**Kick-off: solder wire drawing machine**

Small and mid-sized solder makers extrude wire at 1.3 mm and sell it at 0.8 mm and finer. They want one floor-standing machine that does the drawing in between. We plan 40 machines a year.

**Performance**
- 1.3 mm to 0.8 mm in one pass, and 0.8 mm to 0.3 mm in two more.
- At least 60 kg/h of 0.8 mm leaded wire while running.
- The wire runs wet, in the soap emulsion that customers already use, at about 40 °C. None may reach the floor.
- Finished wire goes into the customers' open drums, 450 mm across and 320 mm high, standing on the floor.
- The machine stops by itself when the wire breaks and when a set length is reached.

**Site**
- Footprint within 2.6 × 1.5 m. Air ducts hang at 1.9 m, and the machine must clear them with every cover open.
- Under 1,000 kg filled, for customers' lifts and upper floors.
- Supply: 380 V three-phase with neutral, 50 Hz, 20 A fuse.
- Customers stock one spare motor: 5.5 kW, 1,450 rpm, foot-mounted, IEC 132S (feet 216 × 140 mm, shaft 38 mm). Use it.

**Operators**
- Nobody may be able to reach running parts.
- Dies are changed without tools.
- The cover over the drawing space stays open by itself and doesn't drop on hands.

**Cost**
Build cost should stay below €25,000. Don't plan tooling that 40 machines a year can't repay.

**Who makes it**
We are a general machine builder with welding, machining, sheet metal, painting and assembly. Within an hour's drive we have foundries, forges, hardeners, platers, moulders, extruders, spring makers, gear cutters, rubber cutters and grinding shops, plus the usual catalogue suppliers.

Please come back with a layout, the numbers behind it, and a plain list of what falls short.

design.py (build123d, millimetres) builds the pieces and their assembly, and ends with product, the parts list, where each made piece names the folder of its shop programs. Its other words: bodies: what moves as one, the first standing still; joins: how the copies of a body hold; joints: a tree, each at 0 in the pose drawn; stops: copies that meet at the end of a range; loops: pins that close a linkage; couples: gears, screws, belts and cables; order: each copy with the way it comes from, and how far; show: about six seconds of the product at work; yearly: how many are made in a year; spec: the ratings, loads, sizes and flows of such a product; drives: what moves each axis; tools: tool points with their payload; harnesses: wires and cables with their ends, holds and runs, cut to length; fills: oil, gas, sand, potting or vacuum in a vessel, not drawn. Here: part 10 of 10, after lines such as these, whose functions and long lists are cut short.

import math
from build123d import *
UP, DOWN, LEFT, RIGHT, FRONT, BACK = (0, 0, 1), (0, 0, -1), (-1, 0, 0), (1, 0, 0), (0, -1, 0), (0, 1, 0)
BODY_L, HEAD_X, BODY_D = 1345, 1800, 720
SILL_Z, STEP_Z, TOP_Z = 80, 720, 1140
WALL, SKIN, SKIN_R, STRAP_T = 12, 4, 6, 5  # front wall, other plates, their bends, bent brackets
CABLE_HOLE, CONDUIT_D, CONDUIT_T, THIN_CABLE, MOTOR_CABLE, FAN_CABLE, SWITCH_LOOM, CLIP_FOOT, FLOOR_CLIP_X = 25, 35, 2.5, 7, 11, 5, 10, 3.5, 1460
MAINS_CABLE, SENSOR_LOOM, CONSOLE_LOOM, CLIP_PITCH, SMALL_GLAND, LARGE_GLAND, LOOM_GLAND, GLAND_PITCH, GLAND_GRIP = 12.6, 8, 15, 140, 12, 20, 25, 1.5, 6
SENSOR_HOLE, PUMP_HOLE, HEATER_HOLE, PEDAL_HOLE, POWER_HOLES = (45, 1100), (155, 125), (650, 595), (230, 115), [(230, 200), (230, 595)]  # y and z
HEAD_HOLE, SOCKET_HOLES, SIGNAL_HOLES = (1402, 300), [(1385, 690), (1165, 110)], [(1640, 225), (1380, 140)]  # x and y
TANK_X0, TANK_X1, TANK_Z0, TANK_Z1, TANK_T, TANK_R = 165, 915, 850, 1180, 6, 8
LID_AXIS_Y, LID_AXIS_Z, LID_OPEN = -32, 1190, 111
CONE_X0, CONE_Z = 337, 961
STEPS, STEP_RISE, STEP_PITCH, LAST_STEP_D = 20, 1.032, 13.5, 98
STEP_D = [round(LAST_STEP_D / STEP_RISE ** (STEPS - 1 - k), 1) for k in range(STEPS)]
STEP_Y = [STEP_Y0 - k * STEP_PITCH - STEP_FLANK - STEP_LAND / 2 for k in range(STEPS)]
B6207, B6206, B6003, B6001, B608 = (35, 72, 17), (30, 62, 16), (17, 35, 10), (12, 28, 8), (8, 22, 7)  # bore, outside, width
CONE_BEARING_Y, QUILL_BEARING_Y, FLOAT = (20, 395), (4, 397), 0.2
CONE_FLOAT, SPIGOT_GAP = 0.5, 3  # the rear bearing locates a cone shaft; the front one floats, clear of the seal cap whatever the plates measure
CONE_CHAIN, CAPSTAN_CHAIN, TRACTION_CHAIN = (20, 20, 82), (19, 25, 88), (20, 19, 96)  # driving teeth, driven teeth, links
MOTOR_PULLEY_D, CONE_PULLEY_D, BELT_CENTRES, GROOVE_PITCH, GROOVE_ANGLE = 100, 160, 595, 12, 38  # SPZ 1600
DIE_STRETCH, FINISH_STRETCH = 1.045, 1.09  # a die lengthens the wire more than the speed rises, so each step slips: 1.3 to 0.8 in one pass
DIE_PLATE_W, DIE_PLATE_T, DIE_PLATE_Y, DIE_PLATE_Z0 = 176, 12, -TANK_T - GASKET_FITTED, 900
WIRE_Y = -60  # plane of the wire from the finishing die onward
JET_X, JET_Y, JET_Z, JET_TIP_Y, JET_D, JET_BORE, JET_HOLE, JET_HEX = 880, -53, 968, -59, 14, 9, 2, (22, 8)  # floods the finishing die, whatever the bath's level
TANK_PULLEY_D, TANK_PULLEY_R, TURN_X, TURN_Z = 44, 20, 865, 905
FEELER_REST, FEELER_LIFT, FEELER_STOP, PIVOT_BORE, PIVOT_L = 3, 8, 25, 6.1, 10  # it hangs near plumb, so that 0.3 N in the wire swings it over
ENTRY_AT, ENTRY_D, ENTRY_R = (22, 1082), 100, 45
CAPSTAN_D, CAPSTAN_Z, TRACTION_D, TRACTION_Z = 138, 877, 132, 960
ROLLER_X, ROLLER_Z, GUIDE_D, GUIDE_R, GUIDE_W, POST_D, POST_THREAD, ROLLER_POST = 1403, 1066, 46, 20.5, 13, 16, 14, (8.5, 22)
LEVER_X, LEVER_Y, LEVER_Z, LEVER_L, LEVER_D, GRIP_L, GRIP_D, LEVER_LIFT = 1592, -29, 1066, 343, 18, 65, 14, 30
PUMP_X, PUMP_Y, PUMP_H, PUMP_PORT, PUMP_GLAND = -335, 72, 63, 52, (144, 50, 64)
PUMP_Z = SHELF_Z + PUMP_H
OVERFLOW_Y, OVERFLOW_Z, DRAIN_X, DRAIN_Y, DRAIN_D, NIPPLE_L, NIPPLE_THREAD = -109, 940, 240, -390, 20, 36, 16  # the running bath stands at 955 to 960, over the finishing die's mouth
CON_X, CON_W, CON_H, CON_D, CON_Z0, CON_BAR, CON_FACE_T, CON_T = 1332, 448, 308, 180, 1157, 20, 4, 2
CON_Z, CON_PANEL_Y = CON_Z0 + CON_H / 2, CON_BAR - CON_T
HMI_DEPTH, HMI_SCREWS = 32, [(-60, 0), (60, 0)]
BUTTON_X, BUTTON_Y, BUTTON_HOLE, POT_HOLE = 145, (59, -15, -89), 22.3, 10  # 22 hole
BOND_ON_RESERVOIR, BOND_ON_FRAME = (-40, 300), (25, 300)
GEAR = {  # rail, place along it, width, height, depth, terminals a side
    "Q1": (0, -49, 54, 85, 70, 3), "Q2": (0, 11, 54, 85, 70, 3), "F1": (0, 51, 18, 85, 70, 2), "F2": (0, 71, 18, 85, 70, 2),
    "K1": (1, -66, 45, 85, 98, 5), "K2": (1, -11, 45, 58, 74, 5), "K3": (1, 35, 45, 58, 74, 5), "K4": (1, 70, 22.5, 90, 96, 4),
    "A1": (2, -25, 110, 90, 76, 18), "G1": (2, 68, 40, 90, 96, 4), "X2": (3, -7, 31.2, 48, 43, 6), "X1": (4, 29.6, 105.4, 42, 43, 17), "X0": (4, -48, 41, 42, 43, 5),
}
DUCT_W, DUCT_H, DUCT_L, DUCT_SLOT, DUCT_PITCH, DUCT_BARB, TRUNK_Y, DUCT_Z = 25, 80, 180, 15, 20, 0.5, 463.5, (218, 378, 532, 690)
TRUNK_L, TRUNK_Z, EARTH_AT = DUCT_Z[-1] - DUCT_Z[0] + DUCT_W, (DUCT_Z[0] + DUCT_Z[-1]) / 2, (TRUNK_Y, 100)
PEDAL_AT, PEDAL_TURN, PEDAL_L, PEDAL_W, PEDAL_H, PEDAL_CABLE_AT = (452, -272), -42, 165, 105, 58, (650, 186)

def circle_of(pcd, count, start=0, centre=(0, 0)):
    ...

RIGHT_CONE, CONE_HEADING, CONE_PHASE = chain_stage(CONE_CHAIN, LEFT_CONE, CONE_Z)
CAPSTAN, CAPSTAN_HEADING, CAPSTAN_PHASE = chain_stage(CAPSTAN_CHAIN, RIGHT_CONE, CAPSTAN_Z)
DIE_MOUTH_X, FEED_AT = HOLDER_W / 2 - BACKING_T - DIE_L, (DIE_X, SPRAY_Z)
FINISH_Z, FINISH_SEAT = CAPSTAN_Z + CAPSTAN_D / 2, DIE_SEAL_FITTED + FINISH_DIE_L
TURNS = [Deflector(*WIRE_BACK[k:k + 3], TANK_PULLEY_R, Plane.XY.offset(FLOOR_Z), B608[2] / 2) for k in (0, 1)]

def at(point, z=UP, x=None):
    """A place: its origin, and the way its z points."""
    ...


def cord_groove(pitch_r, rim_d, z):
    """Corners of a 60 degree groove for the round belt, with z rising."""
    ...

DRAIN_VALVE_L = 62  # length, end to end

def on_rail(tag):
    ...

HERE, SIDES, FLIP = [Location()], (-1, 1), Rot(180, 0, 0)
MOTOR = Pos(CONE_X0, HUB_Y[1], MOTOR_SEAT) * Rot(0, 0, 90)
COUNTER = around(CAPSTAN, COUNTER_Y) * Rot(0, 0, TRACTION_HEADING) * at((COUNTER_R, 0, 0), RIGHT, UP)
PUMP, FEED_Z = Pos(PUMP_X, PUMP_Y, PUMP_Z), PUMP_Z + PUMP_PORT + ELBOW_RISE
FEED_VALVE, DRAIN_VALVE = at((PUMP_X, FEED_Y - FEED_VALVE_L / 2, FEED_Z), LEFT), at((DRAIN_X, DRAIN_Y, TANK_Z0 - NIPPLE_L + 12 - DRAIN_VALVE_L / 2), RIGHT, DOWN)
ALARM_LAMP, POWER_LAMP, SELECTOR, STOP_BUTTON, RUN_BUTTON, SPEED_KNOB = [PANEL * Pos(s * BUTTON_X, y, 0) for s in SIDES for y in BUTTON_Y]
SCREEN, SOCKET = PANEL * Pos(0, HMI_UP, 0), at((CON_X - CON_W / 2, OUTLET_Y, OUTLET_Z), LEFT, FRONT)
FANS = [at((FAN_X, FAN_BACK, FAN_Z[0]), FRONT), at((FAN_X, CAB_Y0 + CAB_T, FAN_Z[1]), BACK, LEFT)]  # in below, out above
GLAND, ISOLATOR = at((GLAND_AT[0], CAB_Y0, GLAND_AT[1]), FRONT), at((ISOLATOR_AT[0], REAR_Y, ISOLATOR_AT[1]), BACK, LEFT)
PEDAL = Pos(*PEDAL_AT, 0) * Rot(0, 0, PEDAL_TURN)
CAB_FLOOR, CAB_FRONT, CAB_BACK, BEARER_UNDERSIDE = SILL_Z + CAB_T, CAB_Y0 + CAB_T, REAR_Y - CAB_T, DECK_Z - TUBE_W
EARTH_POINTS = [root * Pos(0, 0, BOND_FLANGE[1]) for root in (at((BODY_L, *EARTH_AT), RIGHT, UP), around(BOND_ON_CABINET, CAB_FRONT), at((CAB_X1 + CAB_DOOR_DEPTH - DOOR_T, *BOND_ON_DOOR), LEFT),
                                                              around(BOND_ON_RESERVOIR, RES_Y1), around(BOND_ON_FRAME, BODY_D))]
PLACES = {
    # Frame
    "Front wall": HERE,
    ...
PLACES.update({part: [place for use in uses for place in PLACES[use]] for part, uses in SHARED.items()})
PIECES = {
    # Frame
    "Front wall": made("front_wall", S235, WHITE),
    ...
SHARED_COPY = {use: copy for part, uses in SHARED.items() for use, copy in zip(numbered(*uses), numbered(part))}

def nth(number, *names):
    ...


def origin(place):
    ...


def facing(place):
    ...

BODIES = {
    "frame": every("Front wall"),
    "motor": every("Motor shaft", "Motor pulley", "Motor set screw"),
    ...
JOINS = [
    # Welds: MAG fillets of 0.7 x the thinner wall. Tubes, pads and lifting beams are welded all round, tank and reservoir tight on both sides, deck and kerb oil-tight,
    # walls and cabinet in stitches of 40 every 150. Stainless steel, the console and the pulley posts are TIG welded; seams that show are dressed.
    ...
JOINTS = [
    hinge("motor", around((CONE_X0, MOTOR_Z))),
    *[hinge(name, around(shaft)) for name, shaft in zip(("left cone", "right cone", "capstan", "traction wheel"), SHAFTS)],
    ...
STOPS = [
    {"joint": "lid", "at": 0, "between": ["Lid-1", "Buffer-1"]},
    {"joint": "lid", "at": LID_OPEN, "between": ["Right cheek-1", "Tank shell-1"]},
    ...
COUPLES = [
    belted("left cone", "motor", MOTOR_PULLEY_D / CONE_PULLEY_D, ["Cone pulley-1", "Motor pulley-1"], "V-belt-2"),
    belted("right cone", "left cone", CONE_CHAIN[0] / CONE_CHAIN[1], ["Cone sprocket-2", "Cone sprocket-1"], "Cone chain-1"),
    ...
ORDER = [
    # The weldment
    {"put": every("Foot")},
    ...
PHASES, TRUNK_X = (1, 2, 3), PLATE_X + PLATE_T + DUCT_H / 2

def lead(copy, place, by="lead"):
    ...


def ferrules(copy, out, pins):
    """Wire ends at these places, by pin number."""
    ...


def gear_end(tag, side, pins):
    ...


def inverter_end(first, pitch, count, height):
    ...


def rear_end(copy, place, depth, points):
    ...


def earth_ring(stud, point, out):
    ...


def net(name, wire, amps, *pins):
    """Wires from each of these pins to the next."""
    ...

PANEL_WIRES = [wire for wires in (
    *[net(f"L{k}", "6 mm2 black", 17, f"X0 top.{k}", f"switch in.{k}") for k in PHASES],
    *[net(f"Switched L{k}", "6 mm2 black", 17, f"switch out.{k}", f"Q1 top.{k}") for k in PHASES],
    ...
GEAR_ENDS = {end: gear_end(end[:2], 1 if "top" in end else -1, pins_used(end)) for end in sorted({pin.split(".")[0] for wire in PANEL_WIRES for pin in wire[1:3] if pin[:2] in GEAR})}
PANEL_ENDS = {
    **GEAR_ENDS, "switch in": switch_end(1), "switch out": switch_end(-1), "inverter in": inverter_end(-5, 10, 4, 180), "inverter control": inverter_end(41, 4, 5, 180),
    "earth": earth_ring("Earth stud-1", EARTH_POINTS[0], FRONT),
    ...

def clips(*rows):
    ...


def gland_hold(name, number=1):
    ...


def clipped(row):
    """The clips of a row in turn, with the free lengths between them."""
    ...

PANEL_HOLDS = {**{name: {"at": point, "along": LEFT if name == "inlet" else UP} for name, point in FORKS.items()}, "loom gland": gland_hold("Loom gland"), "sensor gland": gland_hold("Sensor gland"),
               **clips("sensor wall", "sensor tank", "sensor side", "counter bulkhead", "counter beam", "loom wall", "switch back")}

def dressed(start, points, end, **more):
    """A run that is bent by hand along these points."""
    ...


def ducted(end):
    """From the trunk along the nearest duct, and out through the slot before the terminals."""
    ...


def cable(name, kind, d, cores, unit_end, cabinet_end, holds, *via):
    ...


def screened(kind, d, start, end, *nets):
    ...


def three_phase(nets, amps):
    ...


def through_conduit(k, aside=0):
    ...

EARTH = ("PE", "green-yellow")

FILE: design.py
MAINS_CORES = [*three_phase(("L1", "L2", "L3"), 17), ("N", "blue", 6.3), EARTH]
FAN_CORES, FAN_LEAD = [("Auxiliary L", "brown", 0.1), ("Auxiliary N", "blue", 0.1), EARTH], at((0, -72, 3), FRONT)
SIGNAL_ENDS = {
    "controller port": ferrules("Controller-1", RIGHT, {k: on_rail("A1") * Pos(20 + 5 * k, 0, GEAR["A1"][4]) for k in (1, 2, 3)}), "inverter analogue": inverter_end(45, 4, 3, 210),
    "screen port": rear_end("Touch panel-1", SCREEN, HMI_DEPTH, [(43 + 5 * k, -50) for k in range(3)]), "speed knob": lead("Speed pot-1", PLACES["Speed pot"][0] * at((0, -19, -7.2), FRONT), "solder"),
}
CONSOLE_ENDS = ("alarm lamp", "power lamp", "selector", "run button", "stop button", "screen")
LOOM_OFF, SWITCH_LOOM_Y = CLIP_FOOT + CONSOLE_LOOM / 2, CAB_BACK - CLIP_FOOT - SWITCH_LOOM / 2

HARNESSES = [
    {"name": "Panel wiring", "after": "@control panel", "ends": PANEL_ENDS, "wires": PANEL_WIRES, "holds": PANEL_HOLDS,
     "runs": [*[dressed(f"trunk {k}", [], f"trunk {k + 1}", **{"in": "Trunk duct-1"}) for k in (1, 2, 3)], *[ducted(end) for end in (*GEAR_ENDS, "inverter in", "inverter control")],
              dressed("trunk 1", [[TRUNK_X, TRUNK_Y, 130], [1375, TRUNK_Y - 45, EARTH_AT[1]], [BODY_L + 4, TRUNK_Y - 45, EARTH_AT[1]]], "earth"),
              dressed("trunk 3", [[TRUNK_X, TRUNK_Y + DUCT_W, DUCT_Z[2]], [TRUNK_X, 680, DUCT_Z[2]], [1480, 680, 645], [1520, 676, 645]], "switch in", cover="ties"),
              dressed("trunk 3", [[TRUNK_X + 20, TRUNK_Y + DUCT_W, DUCT_Z[2]], [TRUNK_X + 20, 675, DUCT_Z[2]], [1490, SWITCH_LOOM_Y, 590]], "switch back 1", cover="ties"),
              dressed("switch back 1", [[1610, SWITCH_LOOM_Y, 590], [1665, 676, 590], [1665, 676, 645]], "switch out", cover="ties"),
              dressed("trunk 4", [[TRUNK_X, 420, DUCT_Z[3]], [*HEAD_HOLE, 675]], "loom gland", cover="spiral"),
              dressed("loom gland", [[*HEAD_HOLE, 770], [CON_X, WALL + LOOM_OFF, 790]], "loom wall 1", cover="spiral"),
              dressed("loom wall 1", [[CON_X, WALL + LOOM_OFF, 940], [CON_X, CON_D / 2, 1000]], "head", cover="spiral"),
              dressed("head", [[CON_X, CON_D / 2, CON_Z0 + 15]], "console", cover="spiral"),
              *[dressed("console", [[PANEL_ENDS[end]["at"][0], 120, PANEL_ENDS[end]["at"][2]]], end) for end in CONSOLE_ENDS],
              {"via": ["count sensor", 130, [1300, 415, 910], *clipped("counter bulkhead"), 122, *clipped("counter beam"), 130, "head"], "cover": "grey sleeve"},
              {"via": ["roller sensor", 130, "head"], "cover": "grey sleeve"},
              {"via": ["head", 145, *clipped("sensor wall"), 110, "sensor gland", 74, "inlet"], "cover": "tape"},
              {"via": ["inlet", 115, *clipped("sensor tank"), 74, "lid switch"], "cover": "grey sleeve"}, {"via": ["inlet", 125, "sensor side 1", 115, "break sensor"], "cover": "grey sleeve"}]},
    {"name": "Signal cables", "after": "@control panel", "ends": SIGNAL_ENDS,
     "holds": {"cabinet": {"at": [SIGNAL_HOLES[0][0], SIGNAL_HOLES[0][1], 680], "along": UP}, "console": {"at": [*SIGNAL_HOLES[1], CON_Z0 + 15], "along": UP}, "gland": gland_hold("Large gland"), **clips("signal ceiling", "signal front", "signal wall")},
     "runs": [["controller port", 290, [1540, 560, 630], *clipped("signal ceiling"), 170, [1630, 260, 645], "cabinet"], ["inverter analogue", 385, [1600, 365, 295], [1635, 270, 300], *clipped("signal front"), 93, "cabinet"],
              ["cabinet", 50, "gland", 340, [1600, 170, 800], [1520, 60, 815], *clipped("signal wall"), 290, [*SIGNAL_HOLES[1], TOP_Z - 25], "console"],
              {"via": ["console", 188, [*SIGNAL_HOLES[1], SIGNAL_ENDS["screen port"]["at"][2]], "screen port"], "dressed": True},
              {"via": ["console", 216, *[[SIGNAL_HOLES[1][0], y, CON_Z + BUTTON_Y[2]] for y in (SIGNAL_HOLES[1][1], 25)], "speed knob"], "dressed": True}],
     "cables": [screened("3x0.25 screened twisted cable", 4.8, "controller port", "screen port", "RS-485 A", "RS-485 B", "RS-485 ground"),
                screened("3x0.25 screened cable", 4.8, "inverter analogue", "speed knob", "Analogue 0V", "Speed", "+10V")]},  # lug 1 is the pot's anticlockwise end
    {"name": "Door bond", "after": "Hinge pin-1", "ends": {"cabinet": earth_ring("Bond stud-1", EARTH_POINTS[1], UP), "door": earth_ring("Bond stud-2", EARTH_POINTS[2], DOWN)},
     "runs": [["cabinet", 195, [1650, 260, 240], "door"]], "wires": net("PE", "4 mm2 flex green-yellow", 0, "cabinet.1", "door.1")},
    {"name": "Reservoir bond", "after": "Overflow elbow-1", "ends": {"reservoir": earth_ring("Reservoir shell-1", EARTH_POINTS[3], UP), "frame": earth_ring("Bond stud-4", EARTH_POINTS[4], UP)},
     "runs": [["reservoir", 145, [-5, BODY_D + 8, BOND_ON_FRAME[1] + 55], "frame"]], "wires": net("PE", "4 mm2 flex green-yellow", 0, "reservoir.1", "frame.1")},
    {"name": "Mains cable", "after": SHARED_COPY["Outlet screw-1"],
     "ends": {"supply": lead("Gland dome-1", GLAND * Pos(0, 0, 30) * FLIP, "open"), "jacket": {"by": "strip", "at": [1440, 470, CAB_FLOOR + CLIP_FOOT + MAINS_CABLE / 2], "along": BACK},
              "cabinet": gear_end("X0", -1, range(1, 5)), "earth": gear_end("X0", -1, [5])},
     "holds": {"gland": {"by": "Gland seal-1", "at": origin(GLAND * Pos(0, 0, 18)), "along": BACK}, **clips("mains floor")},
     "runs": [["supply", 12, "gland", 150, *clipped("mains floor"), 30, "jacket"], ["jacket", 108, [1420, 510, 95], "cabinet"], ["jacket", 145, [1430, 535, 88], "earth"]],  # the earth core lets go last
     "cables": [{"kind": "5x4 cable", "d": MAINS_CABLE, "from": "supply", "to": "jacket", "cores": [[name, str(k), str(k), *rest] for k, (name, *rest) in enumerate(MAINS_CORES, 1)]}],
     "wires": [[name, f"jacket.{k}", f"earth.{k}" if name == "PE" else f"cabinet.{k}", f"4 mm2 {colour}", *amps] for k, (name, colour, *amps) in enumerate(MAINS_CORES, 1)]},
    *[{**harness, "after": SHARED_COPY["Outlet screw-1"]} for harness in (
        cable("Motor cable", "4x2.5 screened cable", MOTOR_CABLE, [*three_phase(("Motor U", "Motor V", "Motor W"), 11.4), EARTH], lead("Motor housing-1", MOTOR * at((-110.5, 63, 286.5), BACK)), inverter_end(-55, 10, 4, 180),
              clips("motor bearer", "motor front"), 340, [170, 350, 540], [140, 270, 590], "motor bearer 1", 1345, *through_conduit(1, 3.5), [1425, 215, 530], "motor front 1", 405, [1440, 225, 320], [1490, 275, 255], [1538, 303, 290]),
        cable("Pump cable", "4x1 cable", THIN_CABLE, [*three_phase(("Pump U", "Pump V", "Pump W"), 1), EARTH], lead("Pump motor-1", PUMP * at(PUMP_GLAND, BACK)), gear_end("X1", -1, range(1, 5)),
              {"gland": gland_hold("Small gland", 1), **clips("pump pan", "pump floor")},
              270, [-180, 160, 190], [-90, *PUMP_HOLE], "gland", 134, *clipped("pump pan"), 1405, [545, 220, 115], *through_conduit(0), [1440, 255, 170], [1490, 340, 105], "pump floor 1", 108, "pump floor 2", 98),
        cable("Heater cable", "3x1 cable", 6.5, [("Heater L", "brown", 4.3), ("Heater N", "blue", 4.3), EARTH], lead("Heater-1", PLACES["Heater"][0] * at((0, 31, 22), BACK)), gear_end("X1", -1, range(5, 8)),
              {"gland": gland_hold("Small gland", 2), **clips("heater reservoir", "heater side", "heater bearer", "heater front", "heater floor")},
              105, *clipped("heater reservoir"), 150, [-72, 690, 578], "gland", 148, [35, 590, HEATER_HOLE[1]], *clipped("heater side"), 380, [50, 240, 605], "heater bearer 1",
              1320, *through_conduit(1, -5.8), "heater front 1", 560, [1445, 255, 300], [1515, 330, 120], "heater floor 1", 142, "heater floor 2", 98),
        cable("Lower fan cable", "3x0.5 cable", FAN_CABLE, FAN_CORES, lead("Fan frame-1", FANS[0] * FAN_LEAD), gear_end("X1", -1, range(9, 12)), clips("lower fan floor"),
              135, *clipped("lower fan floor")[:-2], 130, "lower fan floor 4", 100),
        cable("Upper fan cable", "3x0.5 cable", FAN_CABLE, FAN_CORES, lead("Fan frame-2", FANS[1] * FAN_LEAD), gear_end("X1", -1, range(12, 15)), clips("upper fan front", "upper fan floor"),
              145, *clipped("upper fan front"), 140, *clipped("upper fan floor")[:-2], 140, "upper fan floor 4", 100),
        cable("Socket cable", "3x1 cable", 6.5, [("Auxiliary L", "brown", 6), ("Auxiliary N", "blue", 6), EARTH], rear_end("Outlet-1", SOCKET, 20, circle_of(20, 3, -90)[::-1]), gear_end("X1", -1, range(15, 18)),
              {"gland": gland_hold("Small gland", 3), **clips("socket console", "socket top", "socket bulkhead", "socket step", "socket back", "socket floor")},
              148, [1175, 95, 1365], "socket console 1", 315, [*SOCKET_HOLES[1], CON_Z0 + 10], [*SOCKET_HOLES[1], TOP_Z - 15], "socket top 1", 135, "socket top 2", 130, "socket bulkhead 2", 141, "socket bulkhead 1", 420, [1260, 375, 790], [1350, 413, 775],
              "socket step 1", 135, [SOCKET_HOLES[0][0], 655, 780], "gland", 139, "socket back 4", 145, "socket back 3", 145, "socket back 2", 146, "socket back 1", 140, "socket floor 1", 98))],
    cable("Pedal cable", "3x0.75 cable", THIN_CABLE, [("+24V", "brown", 0.1), ("Jog", "black", 0.1), EARTH], lead("Pedal base-1", PEDAL * at((0, -16 - PEDAL_L / 2, 13), FRONT)), gear_end("X2", -1, (1, 2, 3)),
          {"gland": gland_hold("Pedal gland"), **clips("pedal pan")},
          780, [355, -405, 4], [420, -415, 4], [535, -290, 4], [580, -190, 4], [630, -65, 15], [645, -20, 80], [PEDAL_CABLE_AT[0], -18, 160], "gland", 315, [670, 130, 140],
          *clipped("pedal pan"), 303, [BODY_L, *PEDAL_HOLE], [1385, 262, 92], [1388, 308, 92]),
]


def drawing(turns):
    """The motor and the pulleys that the wire turns, after so many turns of the cones."""
    wire = 360 * turns * CAPSTAN_CHAIN[0] / CAPSTAN_CHAIN[1] * CAPSTAN_D / 2
    inlet = wire / FINISH_STRETCH / DIE_STRETCH ** STEPS
    groove_floor = min(d for d, _ in cord_groove(GUIDE_R, GUIDE_D, 0)) / 2
    return {"motor": 360 * turns * CONE_PULLEY_D / MOTOR_PULLEY_D, "guide roller": -round(wire / groove_floor), "feeler pulley": round(inlet / TANK_PULLEY_R), "entry pulley": -round(inlet / ENTRY_R),
            **{name: round(turn.sense * wire / FINISH_STRETCH / TANK_PULLEY_R) for name, turn in zip(("front tank pulley", "rear tank pulley"), TURNS)}}


product = {
    "name": "Solder wire drawing machine",
    "yearly": 40,
    "pieces": PIECES,
    "bodies": BODIES,
    "joins": JOINS,
    "joints": JOINTS,
    "stops": STOPS,
    "loops": [{"between": ["gas spring rod", "lid"], "at": origin(PLACES["Gas spring rod"][0]), "axis": RIGHT}],
    "couples": COUPLES,

    "drives": [
        {"joint": "motor", "by": ["Motor housing-1", "Motor shaft-1"], "rated": 36, "peak": 54, "speed": 1450 * 6, "brake": False},
        {"joint": "pump", "by": ["Pump motor-1", "Pump rotor-1"], "rated": 1.26, "peak": 2.8, "speed": 2800 * 6, "brake": False},
        *[{"joint": name, "by": nth(k + 1, "Fan frame", "Fan rotor"), "rated": 0.015, "peak": 0.02, "speed": 2700 * 6, "brake": False} for k, name in enumerate(("lower fan", "upper fan"))],
    ],
    "tools": [  # no weight, but the wire's sideways pull, 15 N a die and 30 N at the finishing die
        {"on": "Cone-2", "at": [RIGHT_CONE[0], STEP_Y[STEPS // 2], CONE_Z + STEP_D[STEPS // 2] / 2], "payload_kg": 30},
        {"on": "Capstan ring-1", "at": [CAPSTAN[0], WIRE_Y, FINISH_Z], "payload_kg": 3},
    ],
    "fills": [{"in": "Reservoir shell-1", "of": "water", "litres": 62}],  # soap emulsion
    "harnesses": HARNESSES,
    "order": ORDER,
    "show": [
        {"move": {"drain valve": 90, "feed valve": 90, "pressure lever": LEVER_LIFT, "feeler": FEELER_LIFT}, "seconds": 0.8},
        {"move": {"pressure lever": 0, "pedal": 4}, "seconds": 0.5},
        {"move": drawing(3), "seconds": 2.5, "steady": True},
        {"move": {"lid": LID_OPEN, "pedal": 0, "pump selector": 90, "speed knob": 200, "run button": 4}, "seconds": 1.2},
        {"move": {**drawing(7.3), "run button": 0, "pump": 3600, "lower fan": 3600, "upper fan": 3600}, "seconds": 1.8, "steady": True},
    ],
    "spec": {
        "grams": 900000,
        "size": [2315, 1290, 1670],
        "volts": 380,
        "watts": 7000,
        "hot": {"Heater-1": 60},
        "mates": [["Motor plate-1", "IEC 132S base"], ["Motor pulley-1", "keyed hub 38"], ["Cone pulley-1", "keyed hub 35"], ["Cone-1", "keyed hub 30"], ["Wheel hub-1", "keyed hub 30"],
                  ["Spindle housing-1", "housing seat 6207", [CONE_X0, CONE_BEARING_Y[0] + B6207[2] + CONE_FLOAT, CONE_Z], FRONT], ["Cone shaft-1", "shaft seat 6207", [CONE_X0, CONE_BEARING_Y[0] + B6207[2], CONE_Z], FRONT],
                  ["Quill-1", "housing seat 6206", [CAPSTAN[0], QUILL_BEARING_Y[0] + B6206[2], CAPSTAN_Z], FRONT], ["Wheel shaft-1", "shaft seat 6206", [CAPSTAN[0], QUILL_BEARING_Y[0] + B6206[2], CAPSTAN_Z], FRONT],
                  ["Large socket-2", "G1 port", origin(PLACES["Heater"][0]), BACK], ["Small socket-2", "G3/4 port", origin(PLACES["Drain plug"][0]), BACK], ["Control panel-1", "22 hole", origin(RUN_BUTTON), FRONT],
                  ["Counter lug-1", "sensor bracket M12", origin(PLACES["Sensor nut"][1]), facing(COUNTER)]],
        "loads": [{"on": "Cone-1", "newtons": 300, "way": RIGHT}, {"on": "Cone-2", "newtons": 600, "way": LEFT}, {"on": "Die holder-1", "newtons": 300, "way": RIGHT},
                  {"joint": "left cone", "newton_metres": 58}, {"joint": "pressure lever", "newtons": 250}, {"joint": "lid", "newtons": 250}, {"in": "Spray bar-1", "bar": 2.5}],
        "flows": [{"of": "water", "bar": 2.5, "in": [PUMP_X, PUMP_Y, PUMP_Z + PUMP_PORT], "out": [FEED_AT[0], DIE_PLATE_Y, FEED_AT[1]], "open": {"feed valve": 90}, "shut": {"feed valve": 0}, "bore": 12},
                  {"of": "water", "bar": 2.5, "in": [PUMP_X, PUMP_Y, PUMP_Z + PUMP_PORT], "out": [JET_X, JET_Y, JET_Z], "open": {"feed valve": 90}, "shut": {"feed valve": 0}, "bore": 8},
                  {"of": "water", "bar": 0.01, "in": [DRAIN_X, DRAIN_Y, TANK_Z0 - 2], "out": origin(DRAIN_VALVE * Pos(DRAIN_VALVE_L / 2 - 2, 0, 0)), "open": {"drain valve": 0}, "shut": {"drain valve": 90}, "bore": 19}],
    },
}
